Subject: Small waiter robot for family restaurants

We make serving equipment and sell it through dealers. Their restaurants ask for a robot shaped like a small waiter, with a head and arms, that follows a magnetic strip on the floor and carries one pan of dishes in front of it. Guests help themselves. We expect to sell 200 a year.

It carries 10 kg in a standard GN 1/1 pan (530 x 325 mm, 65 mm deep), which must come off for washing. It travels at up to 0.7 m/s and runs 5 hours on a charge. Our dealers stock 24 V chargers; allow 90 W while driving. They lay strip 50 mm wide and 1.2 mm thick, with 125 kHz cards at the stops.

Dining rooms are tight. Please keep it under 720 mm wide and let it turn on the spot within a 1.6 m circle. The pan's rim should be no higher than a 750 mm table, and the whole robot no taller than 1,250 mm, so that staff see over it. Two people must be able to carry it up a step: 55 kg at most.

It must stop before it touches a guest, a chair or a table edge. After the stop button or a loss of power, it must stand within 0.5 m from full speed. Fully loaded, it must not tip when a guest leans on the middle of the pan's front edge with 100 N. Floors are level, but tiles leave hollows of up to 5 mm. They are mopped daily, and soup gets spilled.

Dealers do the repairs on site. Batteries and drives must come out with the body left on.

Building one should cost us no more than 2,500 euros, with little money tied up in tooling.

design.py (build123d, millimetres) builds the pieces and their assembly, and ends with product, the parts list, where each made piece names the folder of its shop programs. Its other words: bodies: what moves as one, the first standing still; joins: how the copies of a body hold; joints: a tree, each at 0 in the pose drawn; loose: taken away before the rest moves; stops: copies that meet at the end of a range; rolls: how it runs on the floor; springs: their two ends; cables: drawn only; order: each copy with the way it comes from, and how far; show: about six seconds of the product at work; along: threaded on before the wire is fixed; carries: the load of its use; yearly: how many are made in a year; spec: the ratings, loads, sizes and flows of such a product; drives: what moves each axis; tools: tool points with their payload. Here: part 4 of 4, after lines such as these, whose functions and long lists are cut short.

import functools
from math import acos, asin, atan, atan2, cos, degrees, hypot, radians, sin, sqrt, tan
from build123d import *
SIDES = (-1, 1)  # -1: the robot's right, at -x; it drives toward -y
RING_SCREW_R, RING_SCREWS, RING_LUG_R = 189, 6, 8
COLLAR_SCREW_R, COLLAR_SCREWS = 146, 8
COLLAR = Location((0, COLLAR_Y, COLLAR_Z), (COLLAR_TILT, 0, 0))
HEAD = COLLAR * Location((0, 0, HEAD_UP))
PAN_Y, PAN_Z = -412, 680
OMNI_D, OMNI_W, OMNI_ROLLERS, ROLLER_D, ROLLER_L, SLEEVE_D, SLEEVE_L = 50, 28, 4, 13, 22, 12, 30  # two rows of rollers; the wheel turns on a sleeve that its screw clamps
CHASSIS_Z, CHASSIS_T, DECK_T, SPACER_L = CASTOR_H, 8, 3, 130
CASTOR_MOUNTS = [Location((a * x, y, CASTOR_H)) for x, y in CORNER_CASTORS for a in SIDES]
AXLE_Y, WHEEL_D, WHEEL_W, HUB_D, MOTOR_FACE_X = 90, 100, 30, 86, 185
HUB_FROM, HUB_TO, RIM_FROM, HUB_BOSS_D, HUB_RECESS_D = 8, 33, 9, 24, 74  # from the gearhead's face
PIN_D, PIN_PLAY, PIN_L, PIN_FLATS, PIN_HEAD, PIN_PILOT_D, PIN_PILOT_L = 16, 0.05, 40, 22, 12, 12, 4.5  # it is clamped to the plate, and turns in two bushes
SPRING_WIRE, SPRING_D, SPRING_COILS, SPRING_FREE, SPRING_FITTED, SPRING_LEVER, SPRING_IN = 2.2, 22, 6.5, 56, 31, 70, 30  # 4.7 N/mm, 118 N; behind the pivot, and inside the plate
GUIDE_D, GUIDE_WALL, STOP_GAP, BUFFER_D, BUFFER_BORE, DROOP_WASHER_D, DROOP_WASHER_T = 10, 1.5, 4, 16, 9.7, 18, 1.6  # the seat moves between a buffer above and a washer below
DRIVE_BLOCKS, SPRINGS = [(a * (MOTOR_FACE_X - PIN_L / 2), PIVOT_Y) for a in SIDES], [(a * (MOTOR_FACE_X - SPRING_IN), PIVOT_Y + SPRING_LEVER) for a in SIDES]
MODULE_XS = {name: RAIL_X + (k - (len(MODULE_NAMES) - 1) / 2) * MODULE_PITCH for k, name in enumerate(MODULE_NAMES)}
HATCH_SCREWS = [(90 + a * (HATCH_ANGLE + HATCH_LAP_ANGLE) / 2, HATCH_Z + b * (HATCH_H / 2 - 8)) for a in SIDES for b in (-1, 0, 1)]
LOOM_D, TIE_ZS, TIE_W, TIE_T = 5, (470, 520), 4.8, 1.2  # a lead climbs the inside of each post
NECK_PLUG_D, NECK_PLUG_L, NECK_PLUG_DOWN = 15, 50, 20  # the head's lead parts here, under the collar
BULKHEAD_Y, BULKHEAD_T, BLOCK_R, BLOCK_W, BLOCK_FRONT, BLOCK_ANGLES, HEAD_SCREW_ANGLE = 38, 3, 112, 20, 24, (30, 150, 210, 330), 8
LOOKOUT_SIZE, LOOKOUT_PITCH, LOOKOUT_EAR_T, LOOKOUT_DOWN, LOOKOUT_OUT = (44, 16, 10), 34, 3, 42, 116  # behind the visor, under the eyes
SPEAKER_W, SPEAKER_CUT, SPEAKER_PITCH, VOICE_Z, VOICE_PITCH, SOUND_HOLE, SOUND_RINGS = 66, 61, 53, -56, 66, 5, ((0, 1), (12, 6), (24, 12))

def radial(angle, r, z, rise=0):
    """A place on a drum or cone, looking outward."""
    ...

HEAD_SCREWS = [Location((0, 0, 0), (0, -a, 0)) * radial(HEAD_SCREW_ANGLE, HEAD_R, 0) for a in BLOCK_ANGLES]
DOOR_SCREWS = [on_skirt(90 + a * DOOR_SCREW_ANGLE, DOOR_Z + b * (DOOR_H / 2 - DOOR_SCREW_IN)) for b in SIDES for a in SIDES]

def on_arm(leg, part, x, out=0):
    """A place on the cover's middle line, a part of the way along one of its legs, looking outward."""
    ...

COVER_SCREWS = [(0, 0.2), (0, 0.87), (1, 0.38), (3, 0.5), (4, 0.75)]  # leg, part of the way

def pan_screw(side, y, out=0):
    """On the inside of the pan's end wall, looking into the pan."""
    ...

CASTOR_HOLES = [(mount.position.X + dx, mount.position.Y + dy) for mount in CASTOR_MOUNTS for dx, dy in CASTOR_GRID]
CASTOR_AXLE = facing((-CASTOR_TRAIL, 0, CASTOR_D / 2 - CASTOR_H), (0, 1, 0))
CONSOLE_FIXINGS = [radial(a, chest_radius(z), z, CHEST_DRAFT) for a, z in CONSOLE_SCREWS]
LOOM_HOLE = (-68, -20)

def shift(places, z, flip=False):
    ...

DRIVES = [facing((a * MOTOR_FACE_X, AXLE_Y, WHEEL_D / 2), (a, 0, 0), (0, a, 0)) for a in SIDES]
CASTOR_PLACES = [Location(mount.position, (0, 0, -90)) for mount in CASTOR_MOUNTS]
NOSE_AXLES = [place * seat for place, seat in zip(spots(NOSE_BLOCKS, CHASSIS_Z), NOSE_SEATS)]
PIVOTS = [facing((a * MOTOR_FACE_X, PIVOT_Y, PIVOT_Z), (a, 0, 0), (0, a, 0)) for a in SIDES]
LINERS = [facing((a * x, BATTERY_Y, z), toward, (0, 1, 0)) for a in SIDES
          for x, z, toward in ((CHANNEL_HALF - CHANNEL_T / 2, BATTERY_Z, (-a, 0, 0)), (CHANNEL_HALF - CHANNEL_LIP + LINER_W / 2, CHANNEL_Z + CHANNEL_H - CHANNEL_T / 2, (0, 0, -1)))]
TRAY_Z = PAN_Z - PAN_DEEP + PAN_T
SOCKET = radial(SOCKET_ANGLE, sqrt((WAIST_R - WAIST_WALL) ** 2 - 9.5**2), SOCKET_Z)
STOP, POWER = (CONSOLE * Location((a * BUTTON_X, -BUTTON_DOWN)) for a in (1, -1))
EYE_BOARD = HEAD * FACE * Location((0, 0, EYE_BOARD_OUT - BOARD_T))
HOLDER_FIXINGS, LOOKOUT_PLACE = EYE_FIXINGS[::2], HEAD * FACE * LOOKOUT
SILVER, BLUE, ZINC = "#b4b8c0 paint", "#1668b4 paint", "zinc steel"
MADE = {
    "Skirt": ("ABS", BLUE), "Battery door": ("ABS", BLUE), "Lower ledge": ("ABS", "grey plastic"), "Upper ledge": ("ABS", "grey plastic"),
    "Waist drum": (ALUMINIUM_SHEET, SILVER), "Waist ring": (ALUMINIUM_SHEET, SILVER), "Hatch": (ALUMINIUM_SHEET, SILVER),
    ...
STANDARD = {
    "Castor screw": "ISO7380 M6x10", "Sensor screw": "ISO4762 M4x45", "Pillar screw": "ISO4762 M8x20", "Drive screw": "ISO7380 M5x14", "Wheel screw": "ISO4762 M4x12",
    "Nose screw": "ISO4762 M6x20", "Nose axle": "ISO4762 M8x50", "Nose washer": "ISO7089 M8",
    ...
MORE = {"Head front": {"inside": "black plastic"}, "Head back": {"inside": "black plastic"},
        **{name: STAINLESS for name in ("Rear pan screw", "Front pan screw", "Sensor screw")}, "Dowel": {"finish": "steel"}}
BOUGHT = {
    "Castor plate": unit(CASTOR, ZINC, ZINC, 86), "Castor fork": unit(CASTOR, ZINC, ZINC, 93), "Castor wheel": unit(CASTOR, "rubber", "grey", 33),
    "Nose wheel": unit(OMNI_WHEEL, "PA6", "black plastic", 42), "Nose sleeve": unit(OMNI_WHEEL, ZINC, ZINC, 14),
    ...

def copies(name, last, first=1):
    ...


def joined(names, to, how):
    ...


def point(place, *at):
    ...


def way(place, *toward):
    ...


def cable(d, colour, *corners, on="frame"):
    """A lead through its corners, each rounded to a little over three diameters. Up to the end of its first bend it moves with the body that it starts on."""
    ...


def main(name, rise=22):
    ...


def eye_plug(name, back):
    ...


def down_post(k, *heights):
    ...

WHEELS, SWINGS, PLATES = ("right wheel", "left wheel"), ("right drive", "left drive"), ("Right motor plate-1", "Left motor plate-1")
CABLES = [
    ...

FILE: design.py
    cable(LOOM_D, "black", *main("head", 24)[::-1], *down_post(0, 450, 756), *[point(COLLAR, 0, 0, -NECK_PLUG_DOWN - NECK_PLUG_L - gap) for gap in (22, 0)]),
    cable(LOOM_D, "black", point(COLLAR, 0, 0, -NECK_PLUG_DOWN), point(COLLAR, 0, 0, 50), *eye_plug("loom", 32)),
    cable(3, "black", *[point(LOOKOUT_PLACE, 0, -LOOKOUT_SIZE[1] / 2 - gap, LOOKOUT_SIZE[2] / 2) for gap in (0, 12)], point(EYE_BOARD, 24, -58, -30), *eye_plug("lookout", 20)),
    cable(3, "grey", *eye_plug("voice", 22)[::-1], *[point(HEAD, LOOM_HOLE[0], y, LOOM_HOLE[1]) for y in (5, 72)], *[point(HEAD, -15, y, VOICE_Z) for y in (72, BULKHEAD_Y + BULKHEAD_T + 14)]),
    cable(2.4, "red", *[point(HEAD, 15, y, VOICE_Z) for y in (BULKHEAD_Y + BULKHEAD_T + 14, 68)], *[point(HEAD, 30, y, 0) for y in (68, BULKHEAD_Y + BULKHEAD_T + 2)]),
]

ABOVE, BELOW, FRONT, BACK = [0, 0, 1], [0, 0, -1], [0, -1, 0], [0, 1, 0]
HEAD_ABOVE, HEAD_BELOW, HEAD_FRONT, HEAD_BACK, FACE_OUT = (way(place, *toward) for place, toward in ((HEAD, ABOVE), (HEAD, BELOW), (HEAD, FRONT), (HEAD, BACK), (EYE_BOARD, ABOVE)))


def put(names, toward=None, travel=30):
    names = [names] if isinstance(names, str) else names
    return {"put": names, "from": toward, "travel": travel} if toward else {"put": names}


def each(name, places, first=1, travel=20):
    """Screws that each come along their own axis."""
    return [put(f"{name}-{first + k}", way(place, 0, 0, 1), travel) for k, place in enumerate(places)]


def group(name, steps, toward, travel):
    return [{"group": name, "steps": steps}, put(f"@{name}", toward, travel)]


def drive_steps(k):
    """The drive goes up into its notch as one unit, and comes out the same way after three screws, with the body left on. The guide's screw then draws the spring up."""
    n, out, inward = k + 1, [SIDES[k], 0, 0], [-SIDES[k], 0, 0]
    block = [put(f"Drive block-{n}"), put(f"Pivot bush-{2 * n - 1}", [-1, 0, 0]), put(f"Pivot bush-{2 * n}", [1, 0, 0]), put(copies("Dowel", 14 + 2 * n, 13 + 2 * n), ABOVE), put(f"Pivot pin-{n}", inward, 60)]
    drive = [put(PLATES[k]), put([f"Gearmotor-{n}", f"Gearmotor shaft-{n}"], inward, 50), put(copies("Drive screw", 4 * n, 4 * n - 3), out),
             *group(f"pivot {n}", block, inward, 30), put(f"Pivot washer-{n}", out), put(f"Pivot screw-{n}", out),
             put(f"Key-{n}", ABOVE, 10), put([f"Wheel hub-{n}", f"Tyre-{n}"], out, 40), put(f"Wheel washer-{n}", out), put(f"Wheel screw-{n}", out)]
    return [*group(f"guide {n}", [put(f"Spring guide-{n}"), put(f"Buffer-{n}", ABOVE, 40)], BELOW, 30), put(f"Drive spring-{n}", BELOW, 50), *group(f"drive {n}", drive, BELOW, 140),
            put(copies("Drive bolt", 2 * n, 2 * n - 1), BELOW, 60), put(f"Droop washer-{n}", BELOW), put(f"Guide screw-{n}", BELOW, 60)]


def block_steps(k):
    """Each block gets its lugs and boots before the two are laid together."""
    n, out = k + 1, [0, SIDES[k], 0]
    return [put(f"Battery-{n}"), *[put([f"Battery lug-{m}", f"Lug sleeve-{m}"], out) for m in (2 * n - 1, 2 * n)], *[put(copies(name, 2 * n, 2 * n - 1), out) for name in ("Lug washer", "Lug screw", "Terminal boot")]]


def arm_steps(k):
    """Dowels clock every joint from the beam to the wrist."""
    n, a = k + 1, SIDES[k]
    out, inward, dowels = [a, 0, 0], [-a, 0, 0], copies("Dowel", 7 * n, 7 * n - 6)
    arm = [put(f"Arm plate-{n}"), put(dowels[2:4], inward), put(dowels[4:6], out), put(f"Wrist block-{n}", out), put(copies("Block screw", 2 * n, 2 * n - 1), inward), put(dowels[6], FRONT),
           put(f"Wrist-{n}", FRONT), put(f"Wrist screw-{n}", BACK, 40)]
    return [put(f"Shoulder boss-{n}", out, 40), *group(f"arm {n}", arm, out, 30), put(copies("Shoulder screw", 4 * n, 4 * n - 3), out, 90)]


def hand_steps(k):
    """Each hand is screwed to the pan on the bench. Pan and hands then slide onto the wrists, and come off again for washing after two screws."""
    n, a, side = k + 1, SIDES[k], ("Right", "Left")[k]
    hand = [put(f"{side} hand-1"), *each("Pan insert", [pan_screw(a, 0)], n), *each("Pan spacer", [pan_screw(a, 0)], n, 30), *each("Hand gasket", [pan_screw(a, 0)], n)]
    return [*group(f"hand {n}", hand, [a, 0, 0], 30), *each("Front pan screw", [pan_screw(a, 0)], n)]


def cover_steps(k):
    n, a, side = k + 1, SIDES[k], ("Right", "Left")[k]
    return [*group(f"cover {n}", [put(f"{side} arm cover-1"), put(f"Arm side-{n}", [a, 0, 0])], [a, 0, 0], 80), *each("Cover screw", [on_arm(*spot, 0) for spot in COVER_SCREWS], 5 * n - 4)]


def end_steps(n, out):
    """The plate is lifted over the door's lower ledge."""
    end = [put(f"End plate-{n}"), put(f"Battery cushion-{n}", [0, -out, 0])]
    return [{"group": f"end {n}", "steps": end}, {**put(f"@end {n}"), "path": [[0, 6 * out, 0], [0, 0, 16], [0, 60 * out, 0]]}, put(copies("End screw", 2 * n, 2 * n - 1), [0, out, 0], 60)]


CASTOR_NUMBERS = range(1, len(CASTOR_MOUNTS) + 1)
ORDER = [
    put("Chassis-1"), put("Chassis grommet-1", ABOVE), put(copies("Pillar", 4), ABOVE), put(copies("Pillar screw", 4), BELOW), put(copies("Pillar stud", 4), ABOVE),
    *[put([f"Castor {part}-{n}" for part in ("plate", "fork", "wheel")], BELOW) for n in CASTOR_NUMBERS], put(copies("Castor screw", len(CASTOR_HOLES)), BELOW, 80),
    put(copies("Nose block", 2), BELOW), put(copies("Nose screw", 4), ABOVE),
    *[put([f"{name}-{n}" for name in names], [a, 0, 0], 55) for n, a in enumerate(SIDES, 1) for names in (["Nose wheel", "Nose sleeve"], ["Nose washer"], ["Nose axle"])],
    put(copies("Sensor spacer", 4), BELOW), put(["Strip sensor-1", "Card reader-1"], BELOW), put(copies("Sensor screw", 4), BELOW, 60),
    put(copies("Bearer", 2), ABOVE), *group("channel", [put("Battery channel-1"), put(copies("Channel stud", 4), ABOVE, 70), *each("Channel liner", LINERS)], ABOVE, 200),
    put(copies("Channel nut", 4), BELOW), *end_steps(1, -1), *drive_steps(0), *drive_steps(1),
    *group("middle deck", [put("Middle deck-1"), put(copies("Deck nut", 10), BELOW), put(copies("Brake nut", 4), BELOW), put(copies("Standoff", 8), BELOW), put(copies("Deck grommet", 5), ABOVE)], ABOVE, 40),
    put(copies("Driver board", 2), ABOVE), put(copies("Board screw", 8), ABOVE), put(copies("Brake resistor", 2), ABOVE), put(copies("Brake screw", 4), ABOVE),
    *group("rail", [put("Rail bracket-1"), put(copies("Rail nut", 2), FRONT), put("Rail-1", BACK), put(copies("Rail screw", 2), BACK)], ABOVE, 40),
    put(copies("Bracket screw", 2), ABOVE, 100), *[put(f"{name}-1", BACK) for name in MODULE_XS], put(copies("End clamp", 2), BACK), put(copies("Deck spacer", 4), ABOVE),
    *group("skirt", [put("Skirt-1"), put(["Lower ledge-1", "Upper ledge-1"], FRONT)], ABOVE, 340),
    *group("waist", [put("Waist drum-1"), put("Waist ring-1", BELOW), *each("Hatch nut", shift([radial(a, 1, z) for a, z in HATCH_SCREWS], 0, True))], ABOVE, 130), put(copies("Waist screw", RING_SCREWS), ABOVE),
    put("Charging socket-1", way(SOCKET, *BELOW), 16), put("Socket nut-1", way(SOCKET, *ABOVE)), put("Socket cap-1", way(SOCKET, *ABOVE)),
    {"group": "range sensor", "steps": [put("Range bracket-1"), put(copies("Range nut", 2), BACK), put("Range sensor-1", FRONT), put(copies("Range screw", 2), FRONT)]},
    {**put("@range sensor"), "path": [[0, 6, 0], [0, 0, 330]]}, put(copies("Bracket screw", 4, 3), ABOVE, 110),
    *group("top deck", [put("Top deck-1"), put(copies("Standoff", 14, 9), BELOW), put(copies("Deck grommet", 8, 6), ABOVE), put("Main board-1", ABOVE), put(copies("Board screw", 14, 9), ABOVE)], ABOVE, 200),
    *group("mast", [put("Shoulder beam-1"), put("Shoulder flange-1", [-1, 0, 0]), put("Shoulder flange-2", [1, 0, 0]), put(copies("Front post", 2), FRONT), put(copies("Rear post", 2), BACK),
                    put(copies("Mast foot", 2), BELOW), put("Neck plate-1", ABOVE), put(copies("Dowel", 2), [-1, 0, 0]), put(copies("Dowel", 9, 8), [1, 0, 0]),
                    put("Radio-1", BACK), put(copies("Radio screw", 2), BACK)], ABOVE, 200),
    put(copies("Mast screw", 4), ABOVE, 40),
    *group("chest", [put("Chest-1"), *each("Console nut", CONSOLE_FIXINGS)], ABOVE, 340),
    *group("console", [put("Console-1"), put("Screen-1", BACK), put(copies("Screen screw", 4), FRONT), put(["Stop body-1", "Stop head-1"], BACK, 60), put("Stop nut-1", FRONT, 60),
                       put(["Power body-1", "Power cap-1"], BACK, 50), put("Power nut-1", FRONT, 60)], BACK, 60), *each("Console screw", CONSOLE_FIXINGS, travel=60),
    put("Neck plug-1", HEAD_ABOVE, 80),
    *group("head", [
        put("Bulkhead-1"), put(copies("Neck nut", 4), HEAD_ABOVE), put(copies("Bulkhead nut", 6), HEAD_FRONT), put("Head grommet-1", HEAD_BACK), put("Head grommet-2", HEAD_ABOVE),
        put(["Speaker-1", "Voice module-1"], HEAD_BACK, 40), put(copies("Bulkhead screw", 6), HEAD_BACK),
        *group("eyes", [put("Eye bracket-1"), put(copies("Eye nut", 2), HEAD_FRONT, 10), put(copies("Standoff", 18, 15), [-v for v in FACE_OUT], 12),
                        *group("eye board", [put("Eye board-1"), put(copies("Eye LED matrix", 2), FACE_OUT)], FACE_OUT, 30), put(copies("Board screw", 16, 15), FACE_OUT),
                        put("Lookout holder-1", FACE_OUT), put(copies("Holder screw", 2), FACE_OUT),
                        *[put(names, way(LOOKOUT_PLACE, *ABOVE)) for names in ("Lookout sensor-1", copies("Lookout screw", 2))]], HEAD_FRONT, 40),
        put(copies("Bulkhead screw", 8, 7), HEAD_BACK),
        *group("face", [put("Head front-1"), put(copies("Head block", 4), HEAD_BACK, 40), put("Visor-1", FACE_OUT)], HEAD_FRONT, 150),
        put(copies("Head screw", 4), HEAD_BACK), put("Head back-1", HEAD_BACK, 100), *each("Head screw", [HEAD * place for place in HEAD_SCREWS], 5),
        put("Neck-1", HEAD_BELOW), put("Collar-1", HEAD_BELOW), put(copies("Neck screw", 4), HEAD_BELOW)], HEAD_ABOVE, 60),
    put(copies("Collar screw", COLLAR_SCREWS), HEAD_ABOVE, 200), *arm_steps(0), *arm_steps(1),
    *group("pan", [put("Pan-1"), *hand_steps(0), *hand_steps(1)], FRONT, 220), *each("Rear pan screw", [pan_screw(a, 0) for a in SIDES], travel=40), *cover_steps(0), *cover_steps(1),
    put("Front trim-1", FRONT), put("Side trim-1", [-1, 0, 0]), put("Side trim-2", [1, 0, 0]), put("Corner guard-1", [-1, -1, 0]), put("Corner guard-2", [1, -1, 0]),
    *group("pack", [*block_steps(0), *group("rear block", block_steps(1), BACK, 30), put(["Battery fuse-1", "Battery plug-1"], ABOVE), put("Battery strap-1", BELOW)], BACK, 440),
    *end_steps(2, 1), put("Battery door-1", BACK), *each("Door screw", DOOR_SCREWS),
    {**put(copies("Cable tie", 8)), "in_place": "tied"},  # through the open hatch, once the leads are plugged in
    put("Hatch-1", BACK), *each("Hatch screw", [radial(a, 1, z) for a, z in HATCH_SCREWS]),
    put("Serving tray-1", ABOVE, 80), put(copies("Lidded bowl", 2) + ["Soup pot-1", "Rice bowl-1"], ABOVE, 80),
]

DISHES = copies("Lidded bowl", 2) + ["Soup pot-1", "Rice bowl-1"]

DROOP, BUMP = (a * round(degrees(asin(STOP_GAP / (SPRING_LEVER + d / 2))), 2) for a, d in zip(SIDES, (DROOP_WASHER_D, BUFFER_D)))
TOP_SPEED = 150 * 6  # degrees a second at 150 rpm: 0.78 m/s; it travels at 0.4 to 0.7

product = {
    "name": "Restaurant delivery robot",
    "yearly": 200,
    "pieces": {**{name: {"folder": name.lower().replace(" ", "_"), "material": material, "finish": finish, **MORE.get(name, {})} for name, (material, finish) in MADE.items()},
               **{name: {"bought": size, "finish": ZINC, **MORE.get(name, {})} if size.startswith("ISO") else {"bought": size} for name, size in STANDARD.items()}, **BOUGHT},
    "bodies": {
        "frame": ["Chassis-1"],
        **{SWINGS[n - 1]: [PLATES[n - 1], *copies("Drive screw", 4 * n, 4 * n - 3), *[f"{name}-{n}" for name in ("Gearmotor", "Pivot pin", "Pivot washer", "Pivot screw")]] for n in (1, 2)},
        **{WHEELS[n - 1]: [f"{name}-{n}" for name in ("Gearmotor shaft", "Key", "Wheel hub", "Tyre", "Wheel washer", "Wheel screw")] for n in (1, 2)},
        **{f"castor {part} {n}": [f"Castor {part}-{n}"] for part in ("fork", "wheel") for n in CASTOR_NUMBERS},
        **{f"nose wheel {n}": [f"Nose wheel-{n}"] for n in (1, 2)},
        "stop head": ["Stop head-1"], "power cap": ["Power cap-1"], "tray": ["Serving tray-1", *DISHES],
    },
    "joins": [
        *joined(copies("Deck nut", 10) + copies("Brake nut", 4) + copies("Standoff", 8), "Middle deck-1", "press"), *joined(copies("Standoff", 14, 9), "Top deck-1", "press"),
        *joined(copies("Rail nut", 2), "Rail bracket-1", "press"), *joined(copies("Range nut", 2), "Range bracket-1", "press"),
        *joined(copies("Hatch nut", 6), "Waist drum-1", "press"), *joined(copies("Channel stud", 4), "Battery channel-1", "press"),
        *joined(copies("Neck nut", 4) + copies("Bulkhead nut", 6), "Bulkhead-1", "press"), *joined(copies("Eye nut", 2) + copies("Standoff", 18, 15), "Eye bracket-1", "press"),
        ["Pan insert-1", "Right hand-1", "press"], ["Pan insert-2", "Left hand-1", "press"],  # knurled, and melted in with a hot tip
        ["Pan spacer-1", "Right hand-1", "glue"], ["Pan spacer-2", "Left hand-1", "glue"],  # epoxy keeps each in its hand while the pan is off
        *joined([f"{name}-1" for name in MODULE_XS] + copies("End clamp", 2), "Rail-1", "snap"),
        *[[f"Dowel-{7 * k + n}", f"{name}-{k + 1}", "press"] for k in (0, 1) for n, name in enumerate(["Shoulder flange"] * 2 + ["Arm plate"] * 4 + ["Wrist block"], 1)],
        *[[name, f"Drive block-{n}", "press"] for n in (1, 2) for name in copies("Pivot bush", 2 * n, 2 * n - 1) + copies("Dowel", 14 + 2 * n, 13 + 2 * n)],
        *[[f"Buffer-{n}", f"Spring guide-{n}", "press"] for n in (1, 2)],
        *joined(copies("Console nut", 4), "Chest-1", "crimp"), ["Socket cap-1", "Charging socket-1", "press"], ["Hand gasket-1", "Right hand-1", "glue"], ["Hand gasket-2", "Left hand-1", "glue"],
        *joined(copies("Terminal boot", 2), "Battery-1", "press"), *joined(copies("Terminal boot", 4, 3), "Battery-2", "press"), *joined(["Battery fuse-1", "Battery plug-1"], "Battery-2", "glue"),
        ["Battery strap-1", "Battery-1", "tie"], *joined(copies("Channel liner", 4), "Battery channel-1", "glue"),
        *[[f"Battery cushion-{n}", f"End plate-{n}", "glue"] for n in (1, 2)],
        *[[f"Cable tie-{2 * k + n}", name, "tie"] for k, name in enumerate(copies("Front post", 2) + copies("Rear post", 2)) for n in (1, 2)],  # a ratchet locks each
        ["Chassis grommet-1", "Chassis-1", "snap"], *joined(copies("Head grommet", 2), "Bulkhead-1", "snap"),
        *joined(copies("Deck grommet", 5), "Middle deck-1", "snap"), *joined(copies("Deck grommet", 8, 6), "Top deck-1", "snap"),
        # MIG fillets on the steel mast, TIG on the aluminium drum and arm covers
        *joined(copies("Shoulder flange", 2) + copies("Front post", 2) + copies("Rear post", 2), "Shoulder beam-1", "weld"),
        *[[f"{post}-{n}", plate, "weld"] for post in ("Front post", "Rear post") for n in (1, 2) for plate in (f"Mast foot-{n}", "Neck plate-1")],
        ["Waist ring-1", "Waist drum-1", "weld"], ["Arm side-1", "Right arm cover-1", "weld"], ["Arm side-2", "Left arm cover-1", "weld"],
        *joined(["Visor-1", *copies("Head block", 4)], "Head front-1", "glue"), *joined(["Lower ledge-1", "Upper ledge-1"], "Skirt-1", "glue"),
        *joined(copies("Eye LED matrix", 2), "Eye board-1", "solder"),
        *joined(["Front trim-1", *copies("Side trim", 2)], "Pan-1", "clamp"), *joined(copies("Corner guard", 2), "Pan-1", "glue"), *joined(DISHES, "Serving tray-1", "rests"),
    ],
    "joints": [
        *[{"name": name, "type": "hinge", "on": "frame", "moves": name, "at": point(place, 0, 0, -PIN_L / 2), "axis": [1, 0, 0], "range": [DROOP, BUMP]} for name, place in zip(SWINGS, PIVOTS)],
        *[{"name": name, "type": "hinge", "on": swing, "moves": name, "at": point(place, 0, 0, RIM_FROM + WHEEL_W / 2), "axis": [1, 0, 0]} for name, swing, place in zip(WHEELS, SWINGS, DRIVES)],
        *[{"name": f"swivel {n}", "type": "hinge", "on": "frame", "moves": f"castor fork {n}", "at": point(place, 0, 0, 0), "axis": ABOVE} for n, place in enumerate(CASTOR_PLACES, 1)],
        *[{"name": f"castor {n}", "type": "hinge", "on": f"castor fork {n}", "moves": f"castor wheel {n}", "at": point(place * CASTOR_AXLE, 0, 0, 0), "axis": [1, 0, 0]} for n, place in enumerate(CASTOR_PLACES, 1)],
        *[{"name": f"nose {n}", "type": "hinge", "on": "frame", "moves": f"nose wheel {n}", "at": point(place, 0, 0, SLEEVE_L / 2), "axis": [1, 0, 0]} for n, place in enumerate(NOSE_AXLES, 1)],
        {"name": "stop button", "type": "slide", "on": "frame", "moves": "stop head", "at": point(STOP, 0, 0, 0), "axis": FRONT, "range": [0, 5]},
        {"name": "power button", "type": "slide", "on": "frame", "moves": "power cap", "at": point(POWER, 0, 0, 0), "axis": FRONT, "range": [0, 2]},
        {"name": "serve", "type": "slide", "on": "frame", "moves": "tray", "at": [0, PAN_Y, TRAY_Z], "axis": ABOVE, "range": [0, 150], "loose": True},  # lifted out by hand, any way
    ],
    "stops": [{"joint": name, "at": end, "between": [plate, f"{stop}-{n}"]} for n, (name, plate) in enumerate(zip(SWINGS, PLATES), 1) for end, stop in ((DROOP, "Droop washer"), (BUMP, "Buffer"))],
    "springs": [{"copy": f"Drive spring-{n}", "from": [name, [*spot, CHASSIS_Z - SPRING_FITTED]], "to": ["frame", [*spot, CHASSIS_Z]]} for n, (name, spot) in enumerate(zip(SWINGS, SPRINGS), 1)],
    "drives": [{"joint": name, "by": [f"Gearmotor-{n}", f"Gearmotor shaft-{n}"], "rated": 1.47, "peak": 2.7, "speed": TOP_SPEED, "brake": False} for n, name in enumerate(WHEELS, 1)],
    "rolls": {"along": FRONT, "wheels": [[name, f"Tyre-{n}"] for n, name in enumerate(WHEELS, 1)] + [[f"castor {n}", f"Castor wheel-{n}"] for n in CASTOR_NUMBERS] + [[f"nose {n}", f"Nose wheel-{n}"] for n in (1, 2)]},
    "tools": [{"on": "Pan-1", "at": [0, PAN_Y, TRAY_Z], "payload_kg": 10}],
    "carries": [{"on": ["Pan-1"], "newtons": 100}],
    "cables": CABLES,
    "order": ORDER,
    "show": [{"light": True, "seconds": 0.4}, {"move": {"roll": 350}, "seconds": 2.3}, {"move": {"serve": 140}, "seconds": 0.8}, {"move": {"serve": 0}, "seconds": 0.6}, {"move": {"roll": 700}, "seconds": 2.3}],
    "spec": {"grams": 51000, "volts": 24, "watts": 90, "run_hours": 5},
}
